Hand-over after the visit to the growers' cooperative and its dealers

They want a self-driving six-row rice transplanter, because people who can drive straight all day in mud are hard to find. A person must still be able to ride on it and take over by hand at any time. Dealers would sell it from our catalogue, 800 a year.

What it works with
- Mat seedlings, 580 x 280 mm, 7 kg wet. Rows 300 mm apart.
- It carries twelve mats and a 90 kg rider.
- The hard pan lies up to 250 mm under the mud, which can hold the machine back with 0.4 of its weight.
- Eight-hour days, far from mains. Mud, sun and hosing down.

What it must do
- Plant at 1.2 m/s, with hill spacing selectable from 140 to 180 mm.
- Planting depth settable over at least 20 mm, then held by the machine.
- Keep planting evenly while the chassis leans up to 4 degrees.
- Rows within 50 mm of the planned line.
- For turns, lift everything that plants 200 mm clear of the mud within 4 s. The running gear stays inside a 2.5 m radius.
- At least 350 mm clear under the middle of the machine.
- Hold on a 10 degree ramp with the engine off.
- One stop control ends travel, steering and planting. Loss of current must end travel too.

Limits
- 3.8 m long, 2.4 m wide, 3.0 m high, for their trailers and sheds.
- 800 kg without load.
- 12 V electrics, as on their other machines.

The maker is a medium-sized farm machinery works. It cuts, bends, welds, machines, paints and assembles, and has regular suppliers for castings, forgings, mouldings in plastic and rubber, sintered and stamped parts, extrusions, springs, heat treatment, circuit boards, and catalogue engines, hydraulics and electronics.

## Design

**What the mud asks for**

At the brief's limit I move 800 kg, 84 kg of mats and a 90 kg rider: 974 kg. Mud drag is 0.4 x 974 x 9.81 = 3.8 kN, or 4.6 kW at 1.2 m/s. With the planter, a battery drive would need about 6 kW for 8 h. That is 48 kWh, or some 320 kg of cells, too much of an 800 kg machine. I take a 13.5 kW petrol engine.

Tracks would carry the weight well but smear the bed in every headland turn. Four narrow driven wheels cut through to the pan. The rear ones stand at x = ±600 mm, midway between the rows at 450 and 750, and the outer floats pass over their ruts.

A stepped gearbox would make the autopilot work a clutch, so I use a hydrostatic unit with an 18 cc pump and a 45 cc motor. Pulleys of 106 and 132 mm turn the pump at 2,890 rpm. The motor reaches 1,156 rpm, and the 34.8:1 reduction gives 1.57 m/s at the 900 mm rear wheels, or about 1.4 after a tenth of leakage. At 80 bar the motor gives 57 N m, which is 2,000 N m at the rear wheels or 4.4 kN before gear losses, against the 3.8 needed; the unit's peak, 3,200 N m at the same wheels, covers those.

The front wheels are 648 mm across and turn 25:1 from the motor. 34.8/25.0 equals 900/648, so front and rear tread at the same speed and don't fight. If only the rear wheels grip, each side clutch carries 3,800 x 0.45 / 2 / 4.17 = 205 N m of its 250. At 250 N m the 19 mm hexagon half shaft sees 250,000 / (0.188 x 19³) = 194 MPa, comfortable for 42CrMo4.

Five places need a 3:1 bevel pair: gearbox outlet, rear axle, two steered knuckles and planter drive. I make them all 11:33. One crown wheel and one pinion then serve everywhere, 4,000 of each a year, enough to forge them with their teeth. Four of the places share one iron case and lid.

**Steering that a hand can overrule**

A valve that steers by oil alone would leave the handwheel behind. I put a 10 N m torque motor directly round the column, with no gear or brake, so the rider simply turns the wheel: even the motor's 20 N m peak is only 117 N at the rim. Through 15:1 that is 150 N m at the pitman arm. I estimate 300 N m at each kingpin in mud, still to be tested, so the reducer is hydraulically boosted. The booster must bring the pitman arm to some 600 N m straight ahead and 730 at full lock, where the inner wheel turns twice as fast as the arm; its rating is still to be fixed with the supplier. Full lock is 62 degrees inside and 35 outside.

Two antennas 1,370 mm apart on a high bar ahead of the rider give position and heading. The bar stands on a hoop over the two shelf racks, so one structure does both jobs.

**Cutting and placing**

At 1.2 m/s and 140 mm each row needs 8.6 hills a second. A single crank arm would have to swing 514 times a minute, and its shaking grows with the square of that. A rotary case with two arms does it at 257 rpm.

In each case a fixed sun, two idlers and two planets, all of 23 teeth, keep the planets from turning. A slotted yoke on each planet then rocks its arm by up to 33 degrees, through a crank of 22 mm set off by 12. The fork therefore cuts at 26 degrees below level and lets go at 76. Plain round gears can be sintered, which suits 4,800 cases a year. A cam releases a push rod in the mud; its spring gives about 80 N drawn back and 35 N pushed out.

The tray shuttles 280 mm, one mat's width, on a self-reversing screw of 28 mm lead. Ten turns make a stroke of 20 cuts, each 14 mm wide. At each end a striker steps the twelve belts. The guide rail is 1,800 + 280 + 60 = 2,140 mm long and sets the machine's width.

The drive shaft runs three times as fast as the rotary shafts and so carries a third of their torque through the lift joints. The bought spacing gearbox covers 120 to 210 mm and has a torque limiter.

**Lifting it and letting it roll**

A single swinging arm would tip the planter by the full 54 degrees of lift. Parallel links keep it upright over 590 mm. With mats I estimate 200 kg. At the bottom that is 200 x 9.81 x 0.556 = 1,090 N m. The ram pulls 13.2 kN at 90 bar on a 174 mm lever, its shortest: 2,300 N m. It draws 0.30 l, and the 3 cc pump gives 8.7 l/min, so a lift takes about 2.1 s before leakage.

Those 200 kg hang some 1.2 m behind the rear axle. Two 40 x 80 x 3 rails share 2,350 N m, which makes 90 MPa at rest in S235. Jolts and fatigue at the welds come on top and have to be worked out; the rails get thicker if need be.

The planter rolls 5 degrees each way on one journal, centred by two springs. They give about 25 N m per degree, or about 125 N m at 5, and neither goes slack on the way. A full tray at the end of its stroke, about 82 kg moved 140 mm, makes 113 N m. In the air the planter therefore leans nearly to its stop. Stiffer springs would press the floats unevenly in work, so I accept that.

A lever with five notches moves the float pivots by about 26 mm in all. A sensor at the middle float lets the controller work the lift valve and hold the depth.

**Making 800 a year**

- Frame, racks and rails are sawn, bent and laser-cut steel, welded. Shims take up the frame's weld error at the axles.
- Gearbox halves are sand-cast A356. Chain and rotary cases are die-cast, with cored lugs. The 9,600 arms are gravity die-cast. Each pair of case halves is set by a round dowel and a diamond pin, so the hole distance may scatter.
- Forks are blanked from 420 stainless and hardened. They pass a 28 mm notch with 7 mm to spare on each side.
- Floor, rear deck, engine cover, shelves and tray bays are injection-moulded with draft. Thermoforming couldn't give the floor its 28 mm ribs. Floats are hollow, so they are rotation-moulded in HDPE.
- Engine, hydraulics, clutches, receiver and terminal are bought.

The silencer sits close to the floor's edge, so it is bought with a full-length heat shield, open below for air.

**Wiring, assembly, service**

The controller sits outside the left post. Front and rear looms leave it through grommets and follow posts and rails on welded tie bridges. Oil runs from pump to booster to lift valve, then to the ram or back through the cooler.

The frame is welded first. Engine, axles from below, belt, steering gear and lift follow, then the finished planter, body, steering wheel, gantry and wheels. The seat tips forward to uncover the openings above the engine, the battery has its own hatch, and the hood pulls off for refuelling.

**Check against the brief**

- Six rows at 300 mm, twelve mats, rider: met, with six bays, six shelves and a seat.
- 1.2 m/s: met by calculation, about 1.4, while the wheels slip by less than 15%. Slip in mud is to be measured; more would need a larger engine pulley. Spacing 140 to 180 mm: met, 120 to 210.
- Depth range 20 mm: met, 26. How well it is held: to be tested.
- Lean of 4 degrees: the travel is enough, 5. How evenly it plants there, with the tray at one end, is to be tested.
- Rows within 50 mm: to be tested.
- Lift of 200 mm: met. The forks clear the mud by about 335 mm level, and by 270 at the low end when leaning on the stop, or about 215 if the chassis leans 4 degrees the same way. Within 4 s: met by calculation.
- Turning: met, about 2.1 m to the outer front tyre. The planter's end sweeps about 2.5 m.
- 350 mm under the middle: met, 405 at the steering ball studs. Beside the wheels, knuckles and final drives hang to about 240 and 310 mm; the knuckles run in deep mud behind seals.
- 10 degree ramp: missed until the front is shown to stay down. Holding needs 60 N m of the propeller-shaft brake's 200, and the pedal latches. Front axle load with the planter raised is to be tested before anyone drives up a ramp nose first. Weights on the bumper must keep the front down; their size has to be worked out, within the 100 kg left to the limit.
- Stop and loss of current: met for travel and planting. The button drops the drive relay, and the swash plate springs to neutral without current; the planter is geared to the wheels and stops with them. That the relay also cuts the steering motor isn't shown yet; the circuit must make sure of it.
- Size: met, about 3.4 x 2.14 x 2.70 m. Mass: 700 kg estimated before the bumper weights, to be weighed with them.
- 12 V: met. Everything on draws 27 A against a 20 A alternator, so the battery covers peaks; I expect 12 A on average.
- Eight-hour day: met only with refills. 48 kWh at about 0.5 l/kWh is 24 l before hydrostatic losses, so at least three 8 l tanks.
- Mud, sun and hosing: not shown. Shafts are sealed, but a hosing test is due, and the PP and HDPE must be ordered UV-stabilised.

Three weak spots can't stay. Nothing detects a person in the way, and the only stop button is on the right of the engine cover. Sensors must stop the machine before it reaches anyone; their current adds to the 27 A. Stop buttons on the left and at the planter, and a radio one for whoever minds it from the bank, must break the same circuit. The rear engine mounts may reach about 130 °C by estimate; measure them on the first machine. That is too hot for common rubber, so all four mounts are silicone; whether it holds this engine is to be worked out.

Weak spots I accept for now: the depth of cut is set by loosening the fork screws. Large laser-cut pieces need their edges brushed by hand.

The model that follows has no person sensors, extra stops or bumper weights yet, and its release waits for them, for proof that the stop also cuts the steering, and for the sums on the mounts and rails.

design.py (build123d, millimetres) builds the pieces and their assembly, and ends with product, the parts list, where each made piece names the folder of its shop programs. Part 1 of 7:

FILE: design.py
"""Self-driving six-row rice transplanter. It drives toward -y, its left side is +x, and the front axle stands at y = 0."""

from collections import defaultdict, namedtuple
from contextlib import contextmanager
from functools import cache
from math import acos, asin, atan2, copysign, cos, degrees, hypot, pi, radians, sin, sqrt, tan

from build123d import *


X, Y, Z = Vector(1, 0, 0), Vector(0, 1, 0), Vector(0, 0, 1)
SIDES = (1, -1)
CUT = Mode.SUBTRACT


def ahead(length, angle):
    """A step forward and up, at that angle to the level."""
    return Vector(0, -cos(radians(angle)), sin(radians(angle))) * length


def polar(radius, angle):
    return (radius * cos(radians(angle)), radius * sin(radians(angle)))


def frame(origin, z=Z, x=None):
    return Location(Plane(Vector(origin), x_dir=x, z_dir=z))


def spot(place, *point):
    return (place * Pos(*point)).position


def way_of(place, direction=Z):
    return spot(place, *direction) - place.position


# ---- Wheels and drive line
WHEELBASE, FRONT_TRACK, REAR_TRACK = 1100, 1120, 1200
FRONT_D, FRONT_W, FRONT_BEAD, FRONT_RIM = 648, 78, 520, 574
REAR_D, REAR_W, REAR_BEAD, REAR_RIM = 900, 50, 790, 832
KINGPIN_X, DRIVE_Z = FRONT_TRACK / 2 - 110, 570
MODULE, PINION_Z, GEAR_Z, FINAL_Z, GEAR_W = 3, 18, 52, 75, 24
BEVEL_MODULE, BEVEL_Z, CROWN_Z = 4, 11, 33
STAGE, FINAL_STAGE = MODULE * (PINION_Z + GEAR_Z) / 2, MODULE * (PINION_Z + FINAL_Z) / 2
INPUT_ANGLE = 50
FRONT_AXLE = Vector(0, 0, DRIVE_Z)
LAY_AXIS = FRONT_AXLE + ahead(STAGE, 0)
INPUT_AXIS = LAY_AXIS + ahead(STAGE, INPUT_ANGLE)
PUMP_OFFSET = (80, 20)
PUMP_AXIS = INPUT_AXIS + Vector(0, *PUMP_OFFSET)
REAR_HUB = Vector(0, WHEELBASE, REAR_D / 2)
REAR_AXLE = REAR_HUB + ahead(FINAL_STAGE, degrees(asin((DRIVE_Z - REAR_D / 2) / FINAL_STAGE)))
BEVEL_SPAN, FINAL_SPAN, GEARBOX_SPAN = 42, 48, 72  # from a case's middle to its bearings
BOSS_H = 28  # bearing, seal and lip
PAD_R, QUILL_L, SWIVEL_L, STUB_L = 85, 100, 105, 130
AXLE_D, AXLE_L, REAR_AXLE_L, CLUTCH_L, SHIM = 60, 290, REAR_TRACK / 2 - 370, 108, 1
FINAL_X = BEVEL_SPAN + 2 * BOSS_H + CLUTCH_L + REAR_AXLE_L + FINAL_SPAN
FLANGE_HOLES = [(32 * a, 32 * b) for a in SIDES for b in SIDES]
FLANGE_HALF, FLANGE_PILOT, FLANGE_DOWELS = 54, 40, [(43 * s, 0) for s in SIDES]
SWIVEL_HOLES = [polar(52, 45 + 90 * k) for k in range(4)]
WHEEL_HOLES = [polar(46, 30 + 60 * k) for k in range(6)]
DRIVE_HEX, PLANT_HEX, LAY_HEX, AXLE_HEX, HUB_HEX = 19, 17, 27, 36, 30
SLIDE, TIGHT, BAR_PLAY = 0.1, 0.03, 0.2  # drawn and plated bar needs more room than a machined shaft
SEAT_25, SEAT_35 = 25.01, 35.01  # k5 bearing seats
ENGINE_AT, CRANK_H, BELT_X, ENGINE_PULLEY, PUMP_PULLEY = Vector(0, 430, 691), 112, -196, 106, 132
PULLEY_W, PULLEY_SINK, TENSIONER_AT, IDLER_AT, IDLER_D = 32, 8, Vector(-228, 125, 628), Vector(BELT_X, 200, 680), 60

# ---- Steering
WHEEL_AT, COLUMN_LEAN, WHEEL_D, WHEEL_GRIP = Vector(0, 22, 1465), 22, 372, 30
COLUMN = frame(WHEEL_AT, ahead(1, 90 + COLUMN_LEAN), X)
COLUMN_L, STEER_RATIO, STEER_TURN = 800, 15, 710
PITMAN_Y, PITMAN_BALL, KNUCKLE_BALL, ARM_Z, BALL_H = -375, (22, -127), (71, -86), FRONT_D / 2 + PAD_R + 10, 30  # full lock is 62 degrees inside and 35 outside

# ---- Frame and body
RAIL_X, RAIL_Z, RAIL_W, RAIL_H, RAIL_FRONT, TOWER_Y = 240, 716, 40, 80, -470, 1167
BEARER = 40
RAIL_TOP, RAIL_FOOT = RAIL_Z + RAIL_H / 2, RAIL_Z - RAIL_H / 2
BEARER_Z, BEARER_TOP = RAIL_TOP + BEARER / 2, RAIL_TOP + BEARER
NOSE_BEARER_Y, FLOOR_BEARER_Y, OUTRIGGER_YS, REAR_BEARER_Y, DECK_BEARER_YS = -400, -200, (70, 420), 715, (830, TOWER_Y - BEARER / 2)
PANEL, SKIN, MAT = 4, 3, 4
FLOOR_Z, FLOOR_X = BEARER_TOP + PANEL, 660
DECK_Z, DECK_X, DECK_FRONT, RISER_Y = 995, 1030, 750, 690
STEP_X, STEP_FRONT, STEP_REAR = 958, -280, 600
PIPE, PIPE_WALL, PIPE_BEND = 25, 2, 60
REAR_RAIL_Y, REAR_RAIL_Z, MID_RAIL_Z, GRAB_Y, GRAB_Z = 1220, 1580, 1325, 850, 1299
BUMPER_D, BUMPER_Y, BUMPER_Z, BUMPER_X, BUMPER_SWEEP = 38, -648, 672, 540, 11
POST_D, POST_X, GANTRY_Y, POST_TOP = 48, 648, -320, 1090
RACK_HALF, RACK_TOP, HOOP_Z = 120, 2012, 2306
SHELF_ZS, SHELF_L, SHELF_W, SHELF_REST, SHELF_UP = (1172, 1556, 1940), 600, 326, 8, 90
SHELF_TILTS = {1: (8, 8, 8), -1: (8, 54, 33)}
BAR, BAR_L, BAR_Z, ANTENNA_X, CLAMP_X = 30, 1406, 2402, 685, 522
BOX_AT, BOX_DEEP = Vector(778, GANTRY_Y - POST_D / 2 - 4, 976), 120
COVER_Z, SEAT_YS = 1130, (330, 540)
HOOD_PLANE = frame((0, -578, 912), ahead(1, 53), X)

# ---- Planter
ROWS, ROW_PITCH, STROKE, SCREW_LEAD, HILL = 6, 300, 280, 28, 160
LIP, TRAY_SLOPE, TRAY_FOOT, TRAY_LOW, TRAY_R, TRAY_TURN, TRAY_HIGH = Vector(0, 2380, 570), 52, 25, 520, 600, 17, 340
TRAY_W = ROWS * ROW_PITCH
GUIDE = frame(LIP, ahead(1, 90 + TRAY_SLOPE), -X)  # y runs up the tray, z stands on it
TRAY = Pos(-STROKE / 2, 0, 0) * GUIDE
TRAY_BEND = Pos(0, TRAY_LOW, -TRAY_R) * Rot(-TRAY_TURN, 0, 0) * Pos(0, 0, TRAY_R)
BAY_XS = [ROW_PITCH * (k - (ROWS - 1) / 2) for k in range(ROWS)]
CASE_XS = (-2 * ROW_PITCH, 0, 2 * ROW_PITCH)
PLANET_MODULE, PLANET_Z, PLANET_W = 2, 23, 10
ARM_OFFSET, ARM_THROW = 12, 22  # an offset yoke and crank do the work of non-circular gears
PLANET_R = 2 * PLANET_MODULE * PLANET_Z
ARM_R, SLOT_ANGLE, FORK_MEAN, RELEASE = PLANET_R + ARM_OFFSET, -30, 44, 250  # the fork cuts 26 degrees below level and lets go at 76
FORK_U, FORK_V, FORK_T, FORK_SET, ROD_V, BITE, LIP_H = 165, 62, 2, 3, 48, 16, 25  # the cut is set in the forks' slots and has no lever
CHAIN_PITCH, SPROCKET_Z, SPROCKET_D = 12.7, 10, 45  # ISO 606 08B
LONG_CHAIN, SHORT_CHAIN, CHAIN_SLOPE = 30 * CHAIN_PITCH, 14 * CHAIN_PITCH, 4
FEED_AXIS = Vector(0, 2114, 632)
CROSS_AXIS = FEED_AXIS - ahead(SHORT_CHAIN, 49)
ROTARY_AXIS = CROSS_AXIS - ahead(LONG_CHAIN, -CHAIN_SLOPE)
BEAM, BEAM_L, BEAM_AT = 60, 1800, Vector(0, 2110, 500)
STAY_X, STAY = 720, 30
FLOAT_Z, FLOAT_H, DEPTH_AXIS, FLOAT_PIVOT = 300, 40, Vector(0, 2170, 482), Vector(0, 2322, 420)
HITCH_Y = FEED_AXIS.Y - PAD_R - SWIVEL_L
LINK_SET, LINK_RISE, LINK_X, CHEEK_X, CHEEK_T, PIN_D = 55, 240, 92, 68, 6, 18
LIFT_RANGE = (-26, 28)  # fully down, the forks reach the level that the wheels stand on
LINK_FRONT, LINK_REAR = Vector(0, TOWER_Y + LINK_SET, 690), Vector(0, HITCH_Y - LINK_SET, FEED_AXIS.Z)
LINK_L = (LINK_REAR - LINK_FRONT).length
LINK = frame(LINK_FRONT, LINK_REAR - LINK_FRONT, -X)  # z runs along the lower link, y up
RAM_LUG = (75, 470)
RAM_TOP, RAM_END = LINK_FRONT + Z * LINK_RISE, spot(LINK, 0, *RAM_LUG)

CREAM, DARK, ZINC, ALLOY, BLACKENED = "#ebe6d8 paint", "#26282b paint", "zinc steel", "aluminium", "blackened steel"
IVORY, BLUE, NAVY, BEIGE, BLACK = "#efece2 plastic", "#4468c8 plastic", "#23336e plastic", "#d9cfba plastic", "#1c1c1e plastic"
S235, S355, C45, CRMO, GEAR_STEEL, IRON = "mild steel S235", "structural steel S355", "steel C45", "alloy steel 42CrMo4", "case-hardening steel 16MnCr5", "cast iron"
DIECAST, PROFILE, BRONZE, STAINLESS = "aluminium A380", "aluminium 6063-T6", "phosphor bronze", "stainless steel 304"
PITCH = {3: 0.5, 4: 0.7, 5: 0.8, 6: 1, 8: 1.25, 10: 1.5, 12: 1.75, 16: 1.5}

# ==== Features that the pieces share

PIECES = {}
Bore = namedtuple("Bore", "at way d depth kind", defaults=["drill"])  # kind: drill, blind, tap, ream, seat or cope
Stock = namedtuple("Stock", "section length holes ends", defaults=[(), ({}, {})])
Pipe = namedtuple("Pipe", "points d wall radius holes", defaults=[()])
Round = namedtuple("Round", "outer inner hexagon flats socket holes grooves", defaults=[(), 0, (), None, (), ()])
Case = namedtuple("Case", "rooms depth wall lugs lug_r lug_h bosses stock holes pad", defaults=[None])
Boss = namedtuple("Boss", "x y tiers seats through")


def made(name, material, finish, **more):
    PIECES[name] = {"folder": name.lower().replace(" ", "_"), "material": material, "finish": finish, **more}
    return cache


def bought(name, sold_as, finish, grams, material="steel", **more):
    PIECES[name] = {"bought": sold_as, "finish": finish, "grams": grams, "material": material, **more}
    return cache


def tapped(bores):
    return [{"male": False, "d": b.d, "pitch": PITCH[b.d], "from": Vector(b.at), "to": Vector(b.at) + b.way * b.depth} for b in bores if b.kind == "tap"]


def stud(d, start, end):
    return [{"male": True, "d": d, "pitch": PITCH[d], "from": Vector(start), "to": Vector(end)}]


def down(points, z, d, depth, kind="drill"):
    return [Bore((*p, z), -Z, d, depth, kind) for p in points]


def up(points, z, d, depth, kind="drill"):
    return [Bore((*p, z), Z, d, depth, kind) for p in points]


def corners(x0, x1, y0, y1, r):
    return [(x0 + r, y0 + r, r), (x1 - r, y0 + r, r), (x1 - r, y1 - r, r), (x0 + r, y1 - r, r)]


def grid(x, y):
    return [(a * x, b * y) for a in SIDES for b in SIDES]


def hull(circles, grow=0, z=0):
    """The face that a band round these circles (x, y, r, anticlockwise) closes in; one with a negative radius presses on it from outside."""
    if len(circles) == 1:
        return Face(Wire.make_circle(circles[0][2] + grow, Plane((*circles[0][:2], z))))
    on = lambda c, a: Vector(c[0] + (c[2] + grow) * cos(a), c[1] + (c[2] + grow) * sin(a), z)
    pairs = list(zip(circles, [*circles[1:], circles[0]]))
    out = [atan2(b[1] - a[1], b[0] - a[0]) - acos((a[2] - b[2]) / hypot(b[0] - a[0], b[1] - a[1])) for a, b in pairs]
    edges = []
    for k, (a, b) in enumerate(pairs):
        turn = (out[k] - out[k - 1]) % copysign(2 * pi, a[2])
        edges += [Edge.make_three_point_arc(on(a, out[k - 1]), on(a, out[k] - turn / 2), on(a, out[k])), Edge.make_line(on(a, out[k]), on(b, out[k]))]
    return Face(Wire(edges))


def route(points, radius, closed=False):
    """Straights and bends through the corner points; one radius, or one for each corner."""
    points = [Vector(p) for p in points]
    if closed:
        points = [points[-1], *points, points[0]]
    radii = radius if isinstance(radius, (list, tuple)) else [radius] * (len(points) - 2)
    bends = []
    for a, b, c, r in zip(points, points[1:], points[2:], radii):
        u, v = (b - a).normalized(), (c - b).normalized()
        half = acos(max(-1, min(1, u.dot(v)))) / 2
        bends.append((b - u * r * tan(half), b + (v - u).normalized() * r * (1 / cos(half) - 1), b + v * r * tan(half)))
    edges, last = [], bends[-1][2] if closed else points[0]
    for start, middle, end in bends:
        edges += [Edge.make_line(last, start)] if (start - last).length > 1e-6 else []
        edges += [Edge.make_three_point_arc(start, middle, end)] if (end - start).length > 1e-6 else []
        last = end
    return edges if closed else [*edges, Edge.make_line(last, points[-1])]


def outline(points, radius=0):
    face = Face(Wire(route(points, radius, closed=True)))
    return face if face.normal_at().Z > 0 else -face


def hexagon(flats):
    return outline([polar(flats / sqrt(3), 60 * k) for k in range(6)])


def prism(face, z0, z1, draft=0, mode=Mode.ADD, place=Location()):
    extrude(place * Pos(0, 0, z0) * (face if z1 > z0 else -face), abs(z1 - z0), taper=draft, mode=mode)


def block(x0, x1, y0, y1, z0, z1, mode=Mode.ADD, place=Location()):
    with Locations(place * Pos((x0 + x1) / 2, (y0 + y1) / 2, (z0 + z1) / 2)):
        Box(abs(x1 - x0), abs(y1 - y0), abs(z1 - z0), mode=mode)


def rods(d, z0, z1, points=((0, 0),), mode=Mode.ADD, place=Location()):
    with Locations(*[place * Pos(*p, (z0 + z1) / 2) for p in points]):
        Cylinder(d / 2, abs(z1 - z0), mode=mode)


def cones(d, z0, z1, draft, points=((0, 0),), mode=Mode.ADD):
    """Drafted posts or cored holes, d across at z1 and wider toward z0."""
    with Locations(*[frame((*p, (z0 + z1) / 2), Z * (z1 - z0)) for p in points]):
        Cone(d / 2 + abs(z1 - z0) * tan(radians(draft)), d / 2, abs(z1 - z0), mode=mode)


def pierce(d, points=((0, 0),), place=Location(), reach=400):
    rods(d, -reach, reach, points, CUT, place)


def drill(bores):
    tools = []
    for b in bores:
        mouth = Plane(Vector(b.at), z_dir=b.way)
        tools.append(Solid.make_cylinder(b.d / 2, b.depth, mouth))
        if b.kind == "blind":
            tools.append(Solid.make_cone(b.d / 2, 0, 0.3 * b.d, mouth.offset(b.depth)))
        if b.kind == "tap":
            tools.append(Solid.make_cylinder((b.d - PITCH[b.d]) / 2, b.depth + 3 * PITCH[b.d], mouth))
    if tools:
        add(tools, mode=CUT)


def spin(points, mode=Mode.ADD, place=Location()):
    """Revolves an outline of (diameter, z) about z."""
    revolve(place * Face(Wire.make_polygon([(d / 2, 0, z) for d, z in points])), Axis(place.position, way_of(place)), mode=mode)


def steps(start, *tiers, edge=0.5):
    """A stepped outside as (diameter, z), from tiers of (diameter, end), with its outer corners chamfered and a lead-in on each press seat."""
    points = []
    for k, (d, end) in enumerate(tiers):
        before, after = tiers[k - 1][0] if k else 0, tiers[k + 1][0] if k + 1 < len(tiers) else 0
        points += [(d - 2 * edge, start), (d, start + edge)] if (d - before) / edge > 3 else [(d, start + (0 < d - before < 0.3))]
        points += [(d, end - edge), (d - 2 * edge, end)] if (d - after) / edge > 3 else [(d, end - (0 < d - after < 0.3))]
        start = end
    return points


def bored(start, *tiers):
    """A stepped bore as (diameter, z), with both mouths chamfered."""
    (first, z0), *between, (last, z1) = [(d, z) for (d, end), begin in zip(tiers, [start, *[t[1] for t in tiers]]) for z in (begin, end)]
    return [(first + 1, z0), (first, z0 + 0.5), *between, (last, z1 - 0.5), (last + 1, z1)]


def turned(size):
    """A lathe piece: profile, the hexagon of its bar, milled hexagon ends, a broached hexagon, holes and grooves."""
    z0, z1 = size.outer[0][1], size.outer[-1][1]
    spin([*size.outer, *(size.inner[::-1] or [(0, z1), (0, z0)])])
    if size.hexagon:
        prism(hexagon(size.hexagon), z0, z1, mode=Mode.INTERSECT)
    for flats, a, b in size.flats:
        prism(Face(Wire.make_circle(flats), [hexagon(flats).outer_wire()]), a, b, mode=CUT)
    if size.socket:
        prism(hexagon(size.socket[0]), *size.socket[1:], mode=CUT)
    for d, a, b in size.grooves:
        spin([(d, a), (300, a), (300, b), (d, b)], CUT)
    drill(size.holes)


def box_tube(w, h, wall):
    return {"type": "box", "w": w, "h": h, "wall": wall, "r": 2 * wall}


def tube(d, wall):
    return {"type": "tube", "d": d, "wall": wall}


def bar(d):
    return {"type": "round", "d": d}


def hex_bar(flats):
    return {"type": "hex", "af": flats}


def sawn(size):
    """A length of stock along z from 0, with its mitres and holes."""
    s = size.section
    if s["type"] == "box":
        rounds = corners(-s["w"] / 2, s["w"] / 2, -s["h"] / 2, s["h"] / 2, s["r"])
        face = Face(hull(rounds).outer_wire(), [hull(rounds, -s["wall"]).outer_wire()])
    elif s["type"] == "hex":
        face = hexagon(s["af"])
    elif s["type"] == "polygon":
        face = Face(outline(s["outline"]).outer_wire(), [outline(h).outer_wire() for h in s.get("holes", [])])
    else:
        face = Face(Wire.make_circle(s["d"] / 2), [Wire.make_circle(s["d"] / 2 - s["wall"])] if "wall" in s else [])
    prism(face, -50 * bool(size.ends[0]), size.length + 50 * bool(size.ends[1]))
    for end, z, keep in zip(size.ends, (0, size.length), (Keep.TOP, Keep.BOTTOM)):
        if end:
            split(bisect_by=Plane((0, 0, z), z_dir=(-tan(radians(end.get("mitre", 0))), -tan(radians(end.get("bevel", 0))), 1)), keep=keep)
    drill(size.holes)


def bent(size):
    start = Plane(Vector(size.points[0]), z_dir=Vector(size.points[1]) - Vector(size.points[0]))
    ring = Face(Wire.make_circle(size.d / 2, start), [Wire.make_circle(size.d / 2 - size.wall, start)] if size.wall else [])
    sweep(ring, Wire(route(size.points, size.radius)))
    drill(size.holes)


def folded(points, t, radius=None):
    """The edge of a bent sheet: one face follows the points, and the metal lies to their left."""
    radius, points = radius or 1.5 * t, [Vector(p) for p in points]
    lefts = [Z.cross(b - a).normalized() for a, b in zip(points, points[1:])]
    others = [p + (a + b) * (t / (1 + a.dot(b))) for p, a, b in zip(points, [lefts[0], *lefts], [*lefts, lefts[-1]])]
    outer = [a.cross(b).Z > 0 for a, b in zip(lefts, lefts[1:])]
    return outline([*points, *others[::-1]], [0, *[radius + t * o for o in outer], 0, 0, *[radius + t * (not o) for o in outer[::-1]], 0])


def tub(face, z0, z1, draft, edge):
    """A drafted body that stands on z0, with its far edge rounded."""
    with BuildPart() as body:
        prism(face, z0, z1, draft)
        if edge > 0:
            fillet(body.edges().group_by(Axis.Z)[-1 if z1 > z0 else 0], edge)
    return body.part


def faceted(near, far):
    """The solid between two like polygons, with flat sides."""
    sides = [[near[k - 1], near[k], far[k], far[k - 1]] for k in range(len(near))]
    return Solid(Shell([Face(Wire.make_polygon(points)) for points in (near[::-1], far, *sides)])).fix()


def half_tooth(r, module, teeth, backlash, pressure=20):
    involute = lambda a: tan(a) - a
    base = module * teeth / 2 * cos(radians(pressure))
    return (pi * module / 2 - backlash) / (module * teeth) + involute(radians(pressure)) - involute(acos(min(base / r, 1)))


BACKLASH = 0.2


def gear_face(module, teeth, hollow=0):
    """Involute spur teeth of 20 degrees, the first one on +x; the roots are flat, or hollow by so much."""
    root, tip, base = module * (teeth / 2 - 1.25), module * (teeth / 2 + 1), module * teeth / 2 * cos(radians(20))
    low = max(root, base)
    edges = []
    for k in range(teeth):
        on = lambda r, side, k=k: Vector(polar(r, 360 * k / teeth + side * degrees(half_tooth(r, module, teeth, BACKLASH))))
        for side in SIDES:
            edges.append(Edge.make_three_point_arc(on(low, side), on((low + tip) / 2, side), on(tip, side)))
            edges += [Edge.make_line(on(root, side), on(low, side))] if low > root else []
        gap = on(root, 1), Vector(polar(root - hollow, 360 * (k + 0.5) / teeth)), on(root, -1, k + 1)
        edges += [Edge.make_line(on(tip, -1), on(tip, 1)), Edge.make_three_point_arc(*gap) if hollow else Edge.make_line(*gap[::2])]
    face = Face(Wire(edges))
    return face if face.normal_at().Z > 0 else -face


CASE_DRAFT = 2


def casting(case):
    """A case half as cast: its rim lies at z = 0, less the machining stock, and its floor toward +z."""
    rim = -case.stock
    with BuildPart() as raw:
        add(tub(hull(case.rooms, case.wall), rim, case.depth + case.wall, CASE_DRAFT, min(case.wall + 2, case.depth + 2)))
        for lug in case.lugs:
            root, r = hull(case.rooms, case.wall / 2).outer_wire().closest_points(Vertex(*lug, 0))[0], case.lug_r + case.lug_h * tan(radians(CASE_DRAFT))
            add(tub(hull([(*lug, r), (root.X, root.Y, r)]), rim, case.lug_h, CASE_DRAFT, 0))
        for boss in case.bosses:
            for d, top in boss.tiers:
                cones(d, rim, top, CASE_DRAFT, [boss[:2]])
        if case.pad:
            add(tub(hull(case.pad[0]), rim, case.pad[1], CASE_DRAFT, 1.5))
        add(tub(hull(case.rooms), rim, case.depth, CASE_DRAFT, 2), mode=CUT)
        for boss in case.bosses:
            for d, floor in boss.seats:
                cones(d - 2 * case.stock - (floor - case.depth) / 14, case.depth - 1, floor - case.stock, CASE_DRAFT, [boss[:2]], CUT)
        for hole in case.holes if case.stock < 1 else ():  # a die casting's lugs are cored
            cones(hole.d - 1.3 - case.lug_h / 19, rim, case.lug_h - 1.5, 1.5, [hole.at[:2]], CUT)
    return raw.part


def seats(case):
    """The bores that are cut from a case's open side."""
    bores = [Bore((b.x, b.y, case.depth - 0.5), Z, d, floor - case.depth + 0.5, "seat") for b in case.bosses for d, floor in b.seats]
    starts = [b.seats[-1][1] if b.seats else case.depth for b in case.bosses]
    return bores + [Bore((b.x, b.y, z), Z, b.through[0], b.tiers[-1][1] - z + 0.5, b.through[1]) for b, z in zip(case.bosses, starts) if b.through]


def machined(raw, faces, bores):
    """A casting with its faces (outward way, distance) milled and its holes cut."""
    add(raw)
    for way, distance in faces:
        split(bisect_by=Plane(way * distance, z_dir=way), keep=Keep.BOTTOM)
    drill(bores)


def spindle(d, z0, z1, place=Location(), seat=False, disc=None):
    """The turning part of a bought unit with its locating collar, or the room for it in the unit's case."""
    play, (wide, a, b) = 0.05 * seat, disc or (d + 6, (z0 + z1) / 2 - 2, (z0 + z1) / 2 + 2)
    d, wide = d + 2 * play, wide + 6 * play
    spin([(0, z0 - play), (d, z0 - play), (d, a - play), (wide, a - play), (wide, b + play), (d, b + play), (d, z1 + play), (0, z1 + play)], CUT if seat else Mode.ADD, place)


SOCKET_SIZES = {"Deutsch 2": (11, 16), "Deutsch 4": (15.5, 16), "Deutsch 6": (20, 16), "Superseal 2": (14, 13)}
STUB_SIZES = {"M8 3": 8, "M12 5": 12, "M12 power 4": 12, "SMA": 6.35, "fitting": 14}
Port = namedtuple("Port", "plug mouth long")  # the plug comes out along the mouth's z


def sockets(*ports):
    """The sockets and hose nipples of a bought unit."""
    for plug, mouth, long in ports:
        if plug in STUB_SIZES:
            rods(STUB_SIZES[plug], -long, 0, place=mouth)
            continue
        w, h = SOCKET_SIZES[plug]
        for wall, z, mode in ((2, long, Mode.ADD), (0.2, 1.5, CUT))[not long:]:
            block(-w / 2 - wall, w / 2 + wall, -h / 2 - wall, h / 2 + wall, -z, 0, mode, mouth)


# ==== Standard parts

HEADS = {"ISO4762": {4: (7, 4), 5: (8.5, 5), 6: (10, 6), 8: (13, 8), 10: (16, 10)}, "ISO4017": {4: (7, 2.8), 6: (10, 4), 8: (13, 5.3), 10: (16, 6.4), 12: (18, 7.5)},
         "ISO7045": {3: (5.6, 2.4), 4: (8, 3.1)}, "ISO7380": {5: (9.5, 2.75), 6: (10.5, 3.3)}, "TAPPING": {4.8: (9.1, 4)}}
NUTS = {4: (7, 3.2, 5), 6: (10, 5.2, 7), 8: (13, 6.8, 9.2), 10: (16, 8.4, 11.4)}
WASHERS = {6: (18, 1.6), 8: (24, 2), 10: (44, 4)}
BEARINGS = {"6005": (25, 47, 12), "6205": (25, 52, 15), "6207": (35, 72, 17), "NUP205": (25, 52, 15)}
OTHER_BEARINGS = {"6207": "ball bearing 6207-2RS", "NUP205": "cylindrical roller bearing NUP 205"}
KINDS = {"Cap screw": "ISO4762", "Bolt": "ISO4017", "Pan screw": "ISO7045", "Button screw": "ISO7380", "Set screw": "ISO4026", "Tapping screw": "TAPPING"}


@cache
def make_screw(kind, d, length):
    with BuildPart() as screw:
        if kind == "Tapping screw":
            spin([(0, 0), (d, 0), (d, 0.8 * d - length), (0.2 * d, -length), (0, -length)])
        else:
            rods(d, -length, 0)
        if kind in ("Bolt", "Washer bolt"):
            across, under = WASHERS[d] if kind == "Washer bolt" else (0, 0)
            if under:
                rods(across, 0, under)
            prism(hexagon(HEADS["ISO4017"][d][0]), under, under + HEADS["ISO4017"][d][1])
        elif kind == "Cap screw":
            rods(HEADS["ISO4762"][d][0], 0, d)
            prism(hexagon(0.75 * d), d / 2, d, mode=CUT)
        elif kind != "Set screw":
            across, high = HEADS[KINDS[kind]][d]
            spin([(0, 0), (across, 0), (across, 0.4 * high), (0.6 * across, high), (0, high)])
    return screw.part


@cache
def make_nut(d):
    flats, high, collar = NUTS[d]
    with BuildPart() as nut:
        prism(hexagon(flats), 0, high)
        rods(0.9 * flats, high, collar)
        pierce(d)
    return nut.part


@cache
def make_dowel(d, length):
    with BuildPart() as dowel:
        rods(d, 0, length)
    return dowel.part


DIAMOND_SHANK, DIAMOND_NECK, DIAMOND_PLAY = 9, 1, 0.02


@cache
def make_diamond_pin(d, length):
    """Beyond its round shank and an undercut, its head bears on two lands only, toward y and -y."""
    with BuildPart() as pin:
        prism(outline([(0.4 * d, 0), (0, 0.75 * d), (-0.4 * d, 0), (0, -0.75 * d)]), DIAMOND_SHANK + DIAMOND_NECK, length)
        rods(d - DIAMOND_PLAY, 0, length, mode=Mode.INTERSECT)
        rods(0.7 * d, 0, length)
        rods(d, 0, DIAMOND_SHANK)
    return pin.part


@cache
def make_ring(number, inner):
    bore, outside, width = BEARINGS[number]
    race, shield = bore + 0.32 * (outside - bore), outside - 0.25 * (outside - bore)
    balls = lambda play: [(race + 2 * play - deep, width / 2 + side * (0.6 - play)) for deep, side in ((0, -1), (2, -1), (2, 1), (0, 1))]
    with BuildPart() as ring:
        if inner:
            spin([(bore, 0), (race, 0), *balls(0), (race, width), (bore, width)])
        else:
            spin([(race + 0.1, 0.3), (shield, 0.3), (shield, 0), (outside, 0), (outside, width), (shield, width), (shield, width - 0.3), (race + 0.1, width - 0.3), *balls(0.05)[::-1]])
    return ring.part


def washer(bore, outside, thick):
    with BuildPart() as ring:
        spin([(bore, 0), (outside, 0), (outside, thick), (bore, thick)])
    return ring.part


@bought("Mud seal", "multi-lip shaft seal 35 x 52 x 7 NBR", "black rubber", 18, "rubber NBR")
def make_mud_seal():
    with BuildPart() as seal:
        spin([(37, 0), (52, 0), (52, 7), (37, 7), (34.4, 5), (37, 3.5), (34.4, 2)])
    return seal.part


@bought("Shaft seal", "double-lip shaft seal 25 x 40 x 7 NBR", "black rubber", 10, "rubber NBR")
def make_shaft_seal():
    with BuildPart() as seal:
        spin([(27, 0), (40, 0), (40, 7), (27, 7), (24.4, 5), (27, 3.5), (24.4, 2)])
    return seal.part


@bought("Oil plug", "screw plug M10 with a bonded seal", ZINC, 12, threads=stud(10, (0, 0, 0), (0, 0, -10)))
def make_oil_plug():
    with BuildPart() as plug:
        rods(10, -10, 0)
        rods(17, 0, 4)
        prism(hexagon(5), -1, 4, mode=CUT)
    return plug.part


@bought("Grease nipple", "grease nipple DIN 71412 A M6", ZINC, 3, threads=stud(6, (0, 0, 0), (0, 0, -6)))
def make_grease_nipple():
    with BuildPart() as nipple:
        spin([(0, -6), (6, -6), (6, 3), (4.5, 6), (6.5, 8), (4, 10.5), (0, 10.5)])
        prism(hexagon(7), 0, 3)
    return nipple.part


@bought("End cap", "sealing end cap 52 x 7 NBR", "black rubber", 20, "rubber NBR")
def make_end_cap():
    with BuildPart() as cap:
        rods(52, 0, 7)
    return cap.part


def circlip(bore, outside, thick):
    with BuildPart() as clip:
        add(washer(bore, outside, thick))
        block(0, outside, -2, 2, 0, thick, CUT)
    return clip.part


@bought("Circlip 65", "circlip DIN 471 65 x 2.5", BLACKENED, 20, "spring steel", flexible=True)
def make_circlip_65():
    with BuildPart() as clip:
        add(circlip(62, 74.6, 2.5))
        lugs = [polar(34.9, 10 * s) for s in SIDES]
        rods(7.6, 0, 2.5, lugs)
        pierce(3, lugs)
    return clip.part


PIECES["E clip"] = {"bought": "DIN6799 12"}


@cache
def make_e_clip():
    with BuildPart() as clip:
        add(washer(12, 23, 1.3))
        block(0, 12, -5.1, 5.1, 0, 1.3, CUT)
    return clip.part


# ==== Bevel cases: knuckles, rear axle centre and feed case share every piece

def axle_boss(x, span, d, open_end=True):
    """Seats for a 6207 bearing and, where the shaft comes out, its seal."""
    if open_end:
        return Boss(x, 0, [(d, span + BOSS_H + 2)], [(72, span + 17), (52, span + 25)], (38, "drill"))
    return Boss(x, 0, [(d, span + 25)], [(72, span + 17), (60, span + 19)], None)


def lug_holes(screws, dowels, high, threaded):
    return [*(up(screws, 0, 8, high, "tap") if threaded else up(screws, 0, 9, high)), *up(dowels, 0, 8, high, "ream")]


def plug_bosses(points, top, d=20):
    """Filler and drain, on the level of the case's milled back."""
    return [Boss(*p, [(d, top + 2)], [], None) for p in points]


def plug_holes(points, top, floor):
    return [*down(points, top, 10, 12, "tap"), *down(points, top, 8.5, top - floor + 1)]


def pad_holes(z, reach=PAD_R):
    return [Bore((reach, 0, z), -X, 62, 20, "seat"), *[Bore((reach, a, z + b), -X, 8, 24, "tap") for a, b in FLANGE_HOLES]]


LID_LUG, POT_LUG, BEVEL_PLUGS = 12, 18, [polar(66, a) for a in (170, 350)]
BEVEL_SCREWS, BEVEL_DOWELS = [polar(88, a) for a in (55, 150, 210, 305)], [polar(88, a) for a in (105, 255)]
POT_TOP = 2 * BEVEL_SPAN + BOSS_H
BEVEL_POT = Case([(0, 0, 76)], 2 * BEVEL_SPAN + 1, 5, BEVEL_SCREWS + BEVEL_DOWELS, 10, POT_LUG, [axle_boss(0, 2 * BEVEL_SPAN, 108)], 2,
                 [*lug_holes(BEVEL_SCREWS, BEVEL_DOWELS, POT_LUG, True), *down(FLANGE_HOLES, POT_TOP, 8, 18, "tap"), *pad_holes(BEVEL_SPAN)],
                 (corners(50, PAD_R + 5, -46, 46, 7), 2 * BEVEL_SPAN + 3))
BEVEL_POT_FACES = [(-Z, 0), (Z, POT_TOP), (X, PAD_R)]
BEVEL_LID = Case([(0, 0, 76)], 1, 6, BEVEL_SCREWS + BEVEL_DOWELS, 10, LID_LUG, [axle_boss(0, 0, 108), *plug_bosses(BEVEL_PLUGS, BOSS_H, 28)], 2,
                 [*lug_holes(BEVEL_SCREWS, BEVEL_DOWELS, LID_LUG, False), *down(FLANGE_HOLES, BOSS_H, 8, 18, "tap"), *down(BEVEL_PLUGS, BOSS_H, 10, 12, "tap"), *up(BEVEL_PLUGS, 1, 8.5, 12)])
BEVEL_LID_FACES = [(-Z, 0), (Z, BOSS_H)]


@made("Bevel case", IRON, DARK)
def make_bevel_case():
    with BuildPart() as piece:
        machined(casting(BEVEL_POT), BEVEL_POT_FACES, seats(BEVEL_POT) + BEVEL_POT.holes)
    return piece.part


@made("Bevel lid", IRON, DARK)
def make_bevel_lid():
    with BuildPart() as lid:
        machined(casting(BEVEL_LID), BEVEL_LID_FACES, seats(BEVEL_LID) + BEVEL_LID.holes)
    return lid.part


def bevel_forging(teeth, mate, front, rim, hub_d, back):
    """A straight bevel gear with its apex at the origin and its back toward -z; a gap lies on +x."""
    m, cone = BEVEL_MODULE, atan2(teeth, mate)
    on = lambda h, a: Vector(*polar(m * teeth / 2 + h * cos(cone), degrees(a)), h * sin(cone) - m * mate / 2)
    high, low = (0.9, -0.9) if teeth < mate else (0.6, -1.15)
    tip, heel = on(high * m, 0), on(0, 0)
    flank = [(h * m, pi / teeth - half_tooth(m * teeth / 2 / cos(cone) + h * m, m, teeth / cos(cone), 0.5, 25) / cos(cone)) for h in (low, -0.35, 0.1, 0.5, high + 0.25)]
    if teeth < mate:  # the pinion's roots keep their draft
        flank[0] = (low * m, flank[1][1] - 0.03)
    gap = [on(h, a) for h, a in flank] + [on(h, -a) for h, a in flank[::-1]]
    with BuildPart() as gear:
        widest = 2 * tip.X + (rim + tip.Z) / 4
        spin([(0, -back), (hub_d, -back), (min(hub_d + (back - rim) / 4, widest - 0.5), -rim), (widest, -rim), (2 * tip.X, tip.Z), (2 * tip.X * front / -tip.Z, -front), (0, -front)])
        cutter = faceted(*[[p * (k * heel.dot(heel) / p.dot(heel)) for p in gap] for k in (0.55, 1.25)])
        with PolarLocations(0, teeth):
            add(cutter, mode=CUT)
    return gear.part


CROWN_FRONT, CROWN_RIM, BEVEL_FRONT, BEVEL_BACK = 14, 33, 48, 70
CROWN = (CROWN_Z, BEVEL_Z, CROWN_FRONT, CROWN_RIM, 54, BEVEL_SPAN)
BEVEL_PINION = (BEVEL_Z, CROWN_Z, BEVEL_FRONT, BEVEL_BACK - 1.5, 32, BEVEL_BACK)


@made("Crown wheel", GEAR_STEEL, BLACKENED)
def make_crown_wheel():
    with BuildPart() as wheel:
        add(bevel_forging(*CROWN))
        prism(hexagon(AXLE_HEX - TIGHT), -BEVEL_SPAN, 0, mode=CUT)
    return wheel.part


@made("Bevel pinion", GEAR_STEEL, BLACKENED)
def make_bevel_pinion():
    with BuildPart() as pinion:
        add(bevel_forging(*BEVEL_PINION))
        prism(hexagon(PLANT_HEX - TIGHT), -BEVEL_BACK, 0, mode=CUT)
    return pinion.part


# The quill carries the pinion's bearings; its outside is the kingpin of a knuckle and the roll journal of the planter.
QUILL_FOOT, QUILL_FLANGE, JOURNAL = BEVEL_BACK - PAD_R, 10, (34, 92)
QUILL = Round(steps(QUILL_FOOT, (61.95, 0), (108, QUILL_FLANGE), (74, JOURNAL[0]), (64.84, QUILL_L)), bored(QUILL_FOOT, (52, 0), (46, QUILL_L - 15), (52, QUILL_L)),
              holes=up(FLANGE_HOLES, 0, 9, QUILL_FLANGE), grooves=[(62, JOURNAL[1], JOURNAL[1] + 2.65)])
PINION_SHAFT = Round(steps(BEVEL_FRONT - PAD_R, (20, QUILL_FOOT), (SEAT_25, 0), (30, QUILL_L - 15), (SEAT_25, QUILL_L + 1), (23, STUB_L)),
                     flats=[(PLANT_HEX, BEVEL_FRONT - PAD_R, QUILL_FOOT), (DRIVE_HEX, QUILL_L + 1, STUB_L)])
SWIVEL_D, SWIVEL_FOOT = 90, JOURNAL[0] + 3.1  # the bush's flange takes the wheel's load
NIPPLE = Bore((0, SWIVEL_D / 2, 64), -Y, 6, 9.5, "tap")
SWIVEL = Round(steps(SWIVEL_FOOT, (SWIVEL_D, SWIVEL_L - 10), (120, SWIVEL_L)), bored(SWIVEL_FOOT, (72, JOURNAL[1] - 1), (83, SWIVEL_L)), holes=[*down(SWIVEL_HOLES, SWIVEL_L, 9, 10), NIPPLE])
SWIVEL_BUSH = Round(steps(JOURNAL[0] + 0.1, (84, SWIVEL_FOOT), (72.09, JOURNAL[1] - 0.1)), bored(JOURNAL[0] + 0.1, (65, JOURNAL[1] - 0.1)), holes=[Bore((0, 36.1, NIPPLE.at[2]), -Y, 5, 4.5)])


@made("Quill", C45, BLACKENED)
def make_quill():
    with BuildPart() as quill:
        turned(QUILL)
    return quill.part


@made("Pinion shaft", CRMO, BLACKENED)
def make_pinion_shaft():
    with BuildPart() as shaft:
        turned(PINION_SHAFT)
    return shaft.part


@made("Swivel housing", S235, DARK)
def make_swivel_housing():
    with BuildPart() as housing:
        turned(SWIVEL)
    return housing.part


@made("Swivel bush", BRONZE, "bronze")
def make_swivel_bush():
    with BuildPart() as bush:
        turned(SWIVEL_BUSH)
    return bush.part


HUB_L, HUB_GAP, OVER_HEX, DISC_T = 38, 2, 44, 6


def wheel_shaft(span):
    neck = span + BOSS_H + HUB_GAP
    return Round(steps(-span - 17, (SEAT_35, -span), (OVER_HEX, span), (SEAT_35, neck), (34, neck + HUB_L)), hexagon=AXLE_HEX,
                 flats=[(HUB_HEX, neck, neck + HUB_L)], holes=down([(0, 0)], neck + HUB_L, 10, 26, "tap"))


FRONT_SHAFT, REAR_SHAFT = wheel_shaft(BEVEL_SPAN), wheel_shaft(FINAL_SPAN)
CENTRE_SHAFT = Round(steps(-102, (23, -72), (SEAT_35, -BEVEL_SPAN), (OVER_HEX, BEVEL_SPAN), (SEAT_35, 72), (23, 102)), hexagon=AXLE_HEX, flats=[(DRIVE_HEX, -102, -72), (DRIVE_HEX, 72, 102)])
HUB = Round(steps(0, (56, HUB_L - DISC_T / 2 - 14), (116, HUB_L - DISC_T / 2), (55.8, HUB_L + 2)), bored(0, (HUB_HEX, HUB_L + 2)), socket=(HUB_HEX + SLIDE, 0, HUB_L + 2), holes=down(WHEEL_HOLES, HUB_L - DISC_T / 2, 12, 14, "tap"))


@made("Front wheel shaft", CRMO, BLACKENED)
def make_front_wheel_shaft():
    with BuildPart() as shaft:
        turned(FRONT_SHAFT)
    return shaft.part


@made("Rear wheel shaft", CRMO, BLACKENED)
def make_rear_wheel_shaft():
    with BuildPart() as shaft:
        turned(REAR_SHAFT)
    return shaft.part


@made("Centre shaft", CRMO, BLACKENED)
def make_centre_shaft():
    with BuildPart() as shaft:
        turned(CENTRE_SHAFT)
    return shaft.part


@made("Wheel hub", C45, DARK)
def make_wheel_hub():
    with BuildPart() as hub:
        turned(HUB)
    return hub.part


# ==== Rear final drives

FINAL_ROOMS = [(0, 0, 120), (FINAL_STAGE, 0, 53)]
FINAL_SCREWS = [*[polar(132, a) for a in (62, 150, 210, 298)], *[(FINAL_STAGE + 46, 46 * s) for s in SIDES]]
FINAL_DOWELS = [polar(132, a) for a in (106, 254)]
FINAL_TOP, FINAL_DEEP, FINAL_PLUGS = FINAL_SPAN + BOSS_H, GEAR_W / 2 + 7, [(-50, 0), (FINAL_STAGE - 50, 0)]
FINAL_INNER = Case(FINAL_ROOMS, FINAL_DEEP, 5, FINAL_SCREWS + FINAL_DOWELS, 10, POT_LUG, [axle_boss(0, FINAL_SPAN, 86, False), axle_boss(FINAL_STAGE, FINAL_SPAN, 108)], 2,
                   [*lug_holes(FINAL_SCREWS, FINAL_DOWELS, POT_LUG, True), *down([(FINAL_STAGE + a, b) for a, b in FLANGE_HOLES], FINAL_TOP, 8, 18, "tap"),
                    *down([(FINAL_STAGE + a, b) for a, b in FLANGE_DOWELS], FINAL_TOP, 12, 15, "ream")])
FINAL_OUTER = Case(FINAL_ROOMS, FINAL_DEEP, 5, FINAL_SCREWS + FINAL_DOWELS, 10, LID_LUG, [axle_boss(0, FINAL_SPAN, 86), axle_boss(FINAL_STAGE, FINAL_SPAN, 86, False), *plug_bosses(FINAL_PLUGS, FINAL_TOP)], 2,
                   [*lug_holes(FINAL_SCREWS, FINAL_DOWELS, LID_LUG, False), *plug_holes(FINAL_PLUGS, FINAL_TOP, FINAL_DEEP)])
FINAL_FACES = [(-Z, 0), (Z, FINAL_TOP)]


@made("Final case", IRON, DARK)
def make_final_case():
    with BuildPart() as piece:
        machined(casting(FINAL_INNER), FINAL_FACES, seats(FINAL_INNER) + FINAL_INNER.holes)
    return piece.part


@made("Final cover", IRON, DARK)
def make_final_cover():
    with BuildPart() as cover:
        machined(casting(FINAL_OUTER), FINAL_FACES, seats(FINAL_OUTER) + FINAL_OUTER.holes)
    return cover.part


def gear_blank(teeth, flats, holes=()):
    half = GEAR_W / 2
    return Round([(MODULE * (teeth + 2), -half), (MODULE * (teeth + 2), half)], bored(-half, (flats - 1, half)), socket=(flats - TIGHT, -half, half), holes=holes)


FINAL_GEAR = gear_blank(FINAL_Z, AXLE_HEX, down([polar(68, 45 * k) for k in range(8)], GEAR_W / 2, 25, GEAR_W))
LAY_GEAR, AXLE_GEAR, SPUR_PINION = gear_blank(GEAR_Z, LAY_HEX), gear_blank(GEAR_Z, AXLE_HEX), gear_blank(PINION_Z, LAY_HEX)
PINION_FROM, PINION_TO = -FINAL_SPAN - 17, FINAL_TOP - 1
FINAL_PINION = Round([(34, PINION_FROM), (SEAT_35, PINION_FROM + 0.5), (SEAT_35, -FINAL_SPAN), (44, -FINAL_SPAN), (44, -13), (60, -13), (60, 13), (44, 13), (44, FINAL_SPAN), (SEAT_35, FINAL_SPAN), (SEAT_35, PINION_TO - 0.5), (34, PINION_TO)],
                     bored(PINION_FROM, (23, PINION_TO - 50), (DRIVE_HEX, PINION_TO)), socket=(DRIVE_HEX - TIGHT, PINION_TO - 50, PINION_TO))
CROWN_SPACER, THRUST_SPACER = Stock(tube(46, 2), BEVEL_SPAN + CROWN_FRONT - 0.2), Stock(tube(48, 3), GEARBOX_SPAN - BEVEL_SPAN)
FINAL_SPACER = Stock(tube(48, 3), FINAL_SPAN - GEAR_W / 2 - 0.2)


@made("Final spacer", S235, BLACKENED)
def make_final_spacer():
    with BuildPart() as spacer:
        sawn(FINAL_SPACER)
    return spacer.part


@made("Crown spacer", S235, BLACKENED)
def make_crown_spacer():
    with BuildPart() as spacer:
        sawn(CROWN_SPACER)
    return spacer.part


@made("Thrust spacer", S235, BLACKENED)
def make_thrust_spacer():
    with BuildPart() as spacer:
        sawn(THRUST_SPACER)
    return spacer.part


@made("Final gear", GEAR_STEEL, BLACKENED)
def make_final_gear():
    with BuildPart() as gear:
        turned(FINAL_GEAR)
        prism(gear_face(MODULE, FINAL_Z), -50, 50, mode=Mode.INTERSECT)
    return gear.part


@made("Final pinion", GEAR_STEEL, BLACKENED)
def make_final_pinion():
    with BuildPart() as pinion:
        turned(FINAL_PINION)
        prism(gear_face(MODULE, PINION_Z), PINION_FROM, PINION_TO, mode=Mode.INTERSECT)
    return pinion.part


@made("Lay gear", GEAR_STEEL, BLACKENED)
def make_lay_gear():
    with BuildPart() as gear:
        turned(LAY_GEAR)
        prism(gear_face(MODULE, GEAR_Z), -50, 50, mode=Mode.INTERSECT)
    return gear.part


@made("Axle gear", GEAR_STEEL, BLACKENED)
def make_axle_gear():
    with BuildPart() as gear:
        turned(AXLE_GEAR)
        prism(gear_face(MODULE, GEAR_Z), -50, 50, mode=Mode.INTERSECT)
    return gear.part


@made("Spur pinion", GEAR_STEEL, BLACKENED)
def make_spur_pinion():
    with BuildPart() as pinion:
        turned(SPUR_PINION)
        prism(gear_face(MODULE, PINION_Z), -50, 50, mode=Mode.INTERSECT)
    return pinion.part


# ==== Gearbox: two spur stages from the hydrostatic unit to the front differential

GEARBOX_SPLIT = -BEVEL_SPAN  # the deep half takes the whole seat of the propeller shaft's quill
LAY_AT, INPUT_AT = (LAY_AXIS.Y, 0), (INPUT_AXIS.Y, INPUT_AXIS.Z - DRIVE_Z)
GEARBOX_ROOMS = [(0, 0, 89), (*INPUT_AT, 55), (*LAY_AT, 89)]
GEARBOX_SCREWS = [(62, 82), (-80, 129), (-222, 128), (-194, -53), (-52, -103), (62, -82)]
GEARBOX_DOWELS, GEARBOX_PLUGS = [(10, 105), (-105, -103)], [(-20, -75), (-75, 70)]
GEARBOX_FACE, GEAR_X, HALF_SHAFT_X = GEARBOX_SPAN + BOSS_H, 58, 60


def gearbox_half(side):
    span = GEARBOX_SPAN - side * GEARBOX_SPLIT
    flip = lambda points: [(p[0], side * p[1], *p[2:]) for p in points]
    blind = lambda at: Boss(*flip([at])[0], [(66, span + 23)], [(52, span + 15), (44, span + 17)], None)
    lug = POT_LUG if side > 0 else LID_LUG
    holes = [*lug_holes(flip(GEARBOX_SCREWS), flip(GEARBOX_DOWELS), lug, side > 0), *down(FLANGE_HOLES, span + BOSS_H, 8, 18, "tap"), *down(FLANGE_DOWELS, span + BOSS_H, 12, 15, "ream")]
    plugs = GEARBOX_PLUGS if side > 0 else []
    if side > 0:
        last, holes = blind(INPUT_AT), holes + pad_holes(-GEARBOX_SPLIT, GEARBOX_PAD) + plug_holes(plugs, span + BOSS_H, span + 1)
    else:
        last = Boss(*flip([INPUT_AT])[0], [(108, span + BOSS_H + 2)], [(52, span + 15), (44, span + 25)], (38, "drill"))
        holes += down(flip([(INPUT_AT[0] + a, INPUT_AT[1] + b) for a, b in FLANGE_HOLES]), span + BOSS_H, 8, 18, "tap")
    return Case(flip(GEARBOX_ROOMS)[::side], span + 1, 6, flip(GEARBOX_SCREWS + GEARBOX_DOWELS), 11, lug, [axle_boss(0, span, 108), blind(LAY_AT), last, *plug_bosses(plugs, span + BOSS_H)], 2, holes,
                (corners(60, GEARBOX_PAD + 5, -46, 46, 7), 2 * BEVEL_SPAN + 3) if side > 0 else None)


GEARBOX_PAD = PAD_R + 15  # the axle gear needs a wider room, so this quill reaches further in
GEARBOX_CASE, GEARBOX_COVER = gearbox_half(1), gearbox_half(-1)
GEARBOX_CASE_FACES = [(-Z, 0), (Z, GEARBOX_FACE - GEARBOX_SPLIT), (X, GEARBOX_PAD)]
GEARBOX_COVER_FACES = [(-Z, 0), (Z, GEARBOX_FACE + GEARBOX_SPLIT)]
OUTLET_SET = GEARBOX_PAD - PAD_R
OUTLET_QUILL = Round(steps(QUILL_FOOT, (61.95, OUTLET_SET), (108, OUTLET_SET + QUILL_FLANGE), (65, QUILL_L + 9)), bored(QUILL_FOOT, (52, 0), (46, QUILL_L - 15), (52, QUILL_L + 9)),
                     holes=up(FLANGE_HOLES, OUTLET_SET, 9, QUILL_FLANGE))
LAY_SHAFT = Round(steps(-87, (SEAT_25, -GEARBOX_SPAN), (34, GEARBOX_SPAN), (SEAT_25, 87)), hexagon=LAY_HEX)
INPUT_SHAFT = Round(steps(-130, (23, -100), (SEAT_25, -GEARBOX_SPAN), (34, GEARBOX_SPAN), (SEAT_25, 87)), hexagon=LAY_HEX, flats=[(DRIVE_HEX, -130, -100)])

@made("Gearbox case", "aluminium A356", DARK)
def make_gearbox_case():
    with BuildPart() as piece:
        machined(casting(GEARBOX_CASE), GEARBOX_CASE_FACES, seats(GEARBOX_CASE) + GEARBOX_CASE.holes)
    return piece.part


@made("Gearbox cover", "aluminium A356", DARK)
def make_gearbox_cover():
    with BuildPart() as cover:
        machined(casting(GEARBOX_COVER), GEARBOX_COVER_FACES, seats(GEARBOX_COVER) + GEARBOX_COVER.holes)
    return cover.part


@made("Outlet quill", C45, BLACKENED)
def make_outlet_quill():
    with BuildPart() as quill:
        turned(OUTLET_QUILL)
    return quill.part


LAY_SPACER, INPUT_SPACER = (Stock(tube(38, 3), GEAR_X - GEAR_W / 2 + end) for end in (GEAR_X - GEAR_W / 2, GEARBOX_SPAN - 0.2))


@made("Lay spacer", S235, BLACKENED)
def make_lay_spacer():
    with BuildPart() as spacer:
        sawn(LAY_SPACER)
    return spacer.part


@made("Input spacer", S235, BLACKENED)
def make_input_spacer():
    with BuildPart() as spacer:
        sawn(INPUT_SPACER)
    return spacer.part


@made("Lay shaft", CRMO, BLACKENED)
def make_lay_shaft():
    with BuildPart() as shaft:
        turned(LAY_SHAFT)
    return shaft.part


@made("Input shaft", CRMO, BLACKENED)
def make_input_shaft():
    with BuildPart() as shaft:
        turned(INPUT_SHAFT)
    return shaft.part


@bought("Differential", "lockable bevel differential cartridge, 400 N m", BLACKENED, 3600)
def make_differential():
    with BuildPart() as unit:
        spin([(0, -98), *steps(-98, (35, -CROWN_FRONT), (56, -6), (88, GEAR_X - GEAR_W / 2), (35, 98)), (0, 98)])
        prism(hexagon(AXLE_HEX), -GEARBOX_SPAN, GEARBOX_SPAN)
        for side in SIDES:
            prism(hexagon(DRIVE_HEX + BAR_PLAY), side * HALF_SHAFT_X, side * 98, mode=CUT)
    return unit.part


# ==== Axle tubes, shafts and bought drive units

HEAD_DROP, HEAD_REACH = DRIVE_Z - FRONT_D / 2 - PAD_R - SWIVEL_L, KINGPIN_X - GEARBOX_FACE - AXLE_L
SPACING_L, BRAKE_L, TAKE_OFF_RISE = 100, 50, LINK_FRONT.Z - DRIVE_Z
SPACING_Y, SPACING_STUB = REAR_AXLE.Y - PAD_R - QUILL_L - 3 - SPACING_L, BRAKE_L + 30
STUB_END, STUB_GAP = PAD_R + STUB_L, 0.5
AXLE_TUBE, REAR_AXLE_TUBE = (Stock(tube(AXLE_D, 5), length - 20) for length in (AXLE_L, REAR_AXLE_L))
FRONT_HALF_SHAFT = Stock(hex_bar(DRIVE_HEX), KINGPIN_X - 25 - HALF_SHAFT_X)
REAR_HALF_SHAFT = Stock(hex_bar(DRIVE_HEX), REAR_AXLE_L + 85)
PROPELLER_SHAFT = Stock(hex_bar(DRIVE_HEX), round(SPACING_Y - SPACING_STUB - STUB_END) - 2 * STUB_GAP)
TAKE_OFF_SHAFT = Stock(hex_bar(DRIVE_HEX), 400)


@made("Axle tube", S355, DARK)
def make_axle_tube():
    with BuildPart() as piece:
        sawn(AXLE_TUBE)
    return piece.part


@made("Rear axle tube", S355, DARK)
def make_rear_axle_tube():
    with BuildPart() as piece:
        sawn(REAR_AXLE_TUBE)
    return piece.part


@made("Front half shaft", CRMO, BLACKENED)
def make_front_half_shaft():
    with BuildPart() as shaft:
        sawn(FRONT_HALF_SHAFT)
    return shaft.part


@made("Rear half shaft", CRMO, BLACKENED)
def make_rear_half_shaft():
    with BuildPart() as shaft:
        sawn(REAR_HALF_SHAFT)
    return shaft.part


@made("Propeller shaft", CRMO, ZINC)
def make_propeller_shaft():
    with BuildPart() as shaft:
        sawn(PROPELLER_SHAFT)
    return shaft.part


@made("Take off shaft", CRMO, ZINC)
def make_take_off_shaft():
    with BuildPart() as shaft:
        sawn(TAKE_OFF_SHAFT)
    return shaft.part


@bought("Coupling", "sealed curved-tooth gear coupling, 400 N m, 1.5 degrees", ZINC, 650)
def make_coupling():
    with BuildPart() as coupling:
        spin([(0, -28), *steps(-28, (35, -19), (56, 19), (35, 28)), (0, 28)])
        prism(hexagon(DRIVE_HEX - TIGHT), -28, 0, mode=CUT)
        prism(hexagon(DRIVE_HEX + BAR_PLAY), 0, 28, mode=CUT)
    return coupling.part


FLANGE_SEATS = [*up([(0, 0)], 0, FLANGE_PILOT, 10, "seat"), *up(FLANGE_DOWELS, 0, 12, 10, "ream")]


@made("Axle flange", S235, DARK)
def make_axle_flange():
    with BuildPart() as flange:
        prism(hull(corners(-FLANGE_HALF, FLANGE_HALF, -46, 46, 14)), 0, 10)
        pierce(9, FLANGE_HOLES)
        drill(FLANGE_SEATS)
    return flange.part


HANGER_HOLES = [(y, RAIL_Z - DRIVE_Z) for y in (110, 75, -75, -110)]


@made("Axle hanger", S235, DARK)
def make_axle_hanger():
    with BuildPart() as hanger:
        prism(hull([(0, 0, 60), (*HANGER_HOLES[0], 20), (*HANGER_HOLES[-1], 20)]), 0, 10)
        pierce(AXLE_D + 0.4)
        pierce(13, HANGER_HOLES)
        pierce(10, [polar(hypot(*FLANGE_HOLES[0]), 45 * k) for k in range(8)])  # a driver reaches the flanges' screws through these
    return hanger.part


@made("Hanger shim", STAINLESS, "stainless steel")
def make_hanger_shim():
    with BuildPart() as shim:
        prism(hull([(*HANGER_HOLES[0], 13), (*HANGER_HOLES[-1], 13)]), 0, SHIM)
        pierce(13, HANGER_HOLES)
    return shim.part


HEAD_UNIT = "right-angle bevel gearbox 1:1, 250 N m, hollow shafts"
HEAD_HOLES = [*up(SWIVEL_HOLES, -HEAD_DROP, 8, 14, "tap"), *[Bore((HEAD_REACH, a, b), -X, 8, 16, "tap") for a, b in FLANGE_HOLES], *[Bore((HEAD_REACH, *p), -X, 12, 15, "ream") for p in FLANGE_DOWELS]]
HEAD_SLEEVE = (34, 17.25, 54)


@bought("Kingpin head", HEAD_UNIT, DARK, 4200, threads=tapped(HEAD_HOLES))
def make_kingpin_head():
    with BuildPart() as head:
        add(tub(hull([(0, 0, 48)]), -HEAD_DROP, 58, 0, 30))
        rods(118, -HEAD_DROP, 14 - HEAD_DROP)
        prism(hull(corners(-FLANGE_HALF, FLANGE_HALF, -44, 44, 12)), 10, HEAD_REACH, place=frame((0, 0, 0), X, Y))
        for way, reach in ((X, HEAD_REACH), (-Z, HEAD_DROP)):
            spindle(*HEAD_SLEEVE, frame((0, 0, 0), way), seat=True)
            rods(30, 0, reach, mode=CUT, place=frame((0, 0, 0), way))
        Sphere(24.5, mode=CUT)
        drill(HEAD_HOLES)
    return head.part


@bought("Head sleeve", HEAD_UNIT, "steel", 220)
def make_head_sleeve():
    with BuildPart() as sleeve:
        spindle(*HEAD_SLEEVE)
        cones(20, HEAD_SLEEVE[1], HEAD_SLEEVE[1] - 7, 45)
        prism(hexagon(DRIVE_HEX + BAR_PLAY), 24.8, 54, mode=CUT)
    return sleeve.part


CLUTCH_PORT = Port("Deutsch 2", frame((-70, 0, 50), -X, Z), 17)
CLUTCH_UNIT = "wet multi-disc side clutch and brake, 12 V 2 A solenoid, 250 N m"
CLUTCH_TURN, CLUTCH_SINK = 45, 24
CLUTCH_HOLES = down([polar(hypot(*FLANGE_HOLES[0]), 90 * k) for k in range(4)], CLUTCH_L, 8, 16, "tap")


@bought("Side clutch", CLUTCH_UNIT, DARK, 3200, threads=tapped(CLUTCH_HOLES))
def make_side_clutch():
    with BuildPart() as case:
        spin([(0, 0), *steps(0, (112, CLUTCH_L), (FLANGE_PILOT - 0.05, CLUTCH_L + 6)), (0, CLUTCH_L + 6)])
        sockets(CLUTCH_PORT)
        spindle(40, 3, CLUTCH_L - 3, seat=True, disc=(74, 30, 74))
        pierce(36)
        pierce(9, FLANGE_HOLES)
        drill(CLUTCH_HOLES + down(FLANGE_HOLES, CLUTCH_L, 14, CLUTCH_SINK))
    return case.part


@bought("Clutch pack", CLUTCH_UNIT, "steel", 1500)
def make_clutch_pack():
    with BuildPart() as pack:
        spindle(40, 3, CLUTCH_L - 3, disc=(74, 30, 74))
        prism(hexagon(DRIVE_HEX + SLIDE), 0, 32.2, mode=CUT)
        prism(hexagon(DRIVE_HEX + BAR_PLAY), 69.8, CLUTCH_L, mode=CUT)
    return pack.part


SPACING_UNIT = "shaft-mounted five-speed spacing gearbox for hills of 120 to 210 mm, with torque limiter and 12 V 2 A planting clutch"
SPACING_PORT = Port("Deutsch 2", frame((-102, 0, 50), -X, Z), 17)
SPACING_HOLES = up([(52 * s, y) for s in SIDES for y in (30, 70)], 0, 8, 16, "tap")
COLLAR, COLLAR_SCREWS = frame((18, -50, SPACING_L + 36), X, Z), [(12 * s, 0) for s in SIDES]  # its slit collar clamps the rear axle's quill
SPACING_CLAMP = [Bore(spot(COLLAR, *p, z), -X, d, 16.5, kind) for p in COLLAR_SCREWS for z, d, kind in ((0, 11, "drill"), (-19.5, 10, "tap"))]
SPACING_IN, SPACING_OUT = dict(d=34, z0=1, z1=SPACING_L - 1, disc=(163.4, 40, 60)), dict(d=34, z0=20, z1=SPACING_L - 1, disc=(76, 40, 60))
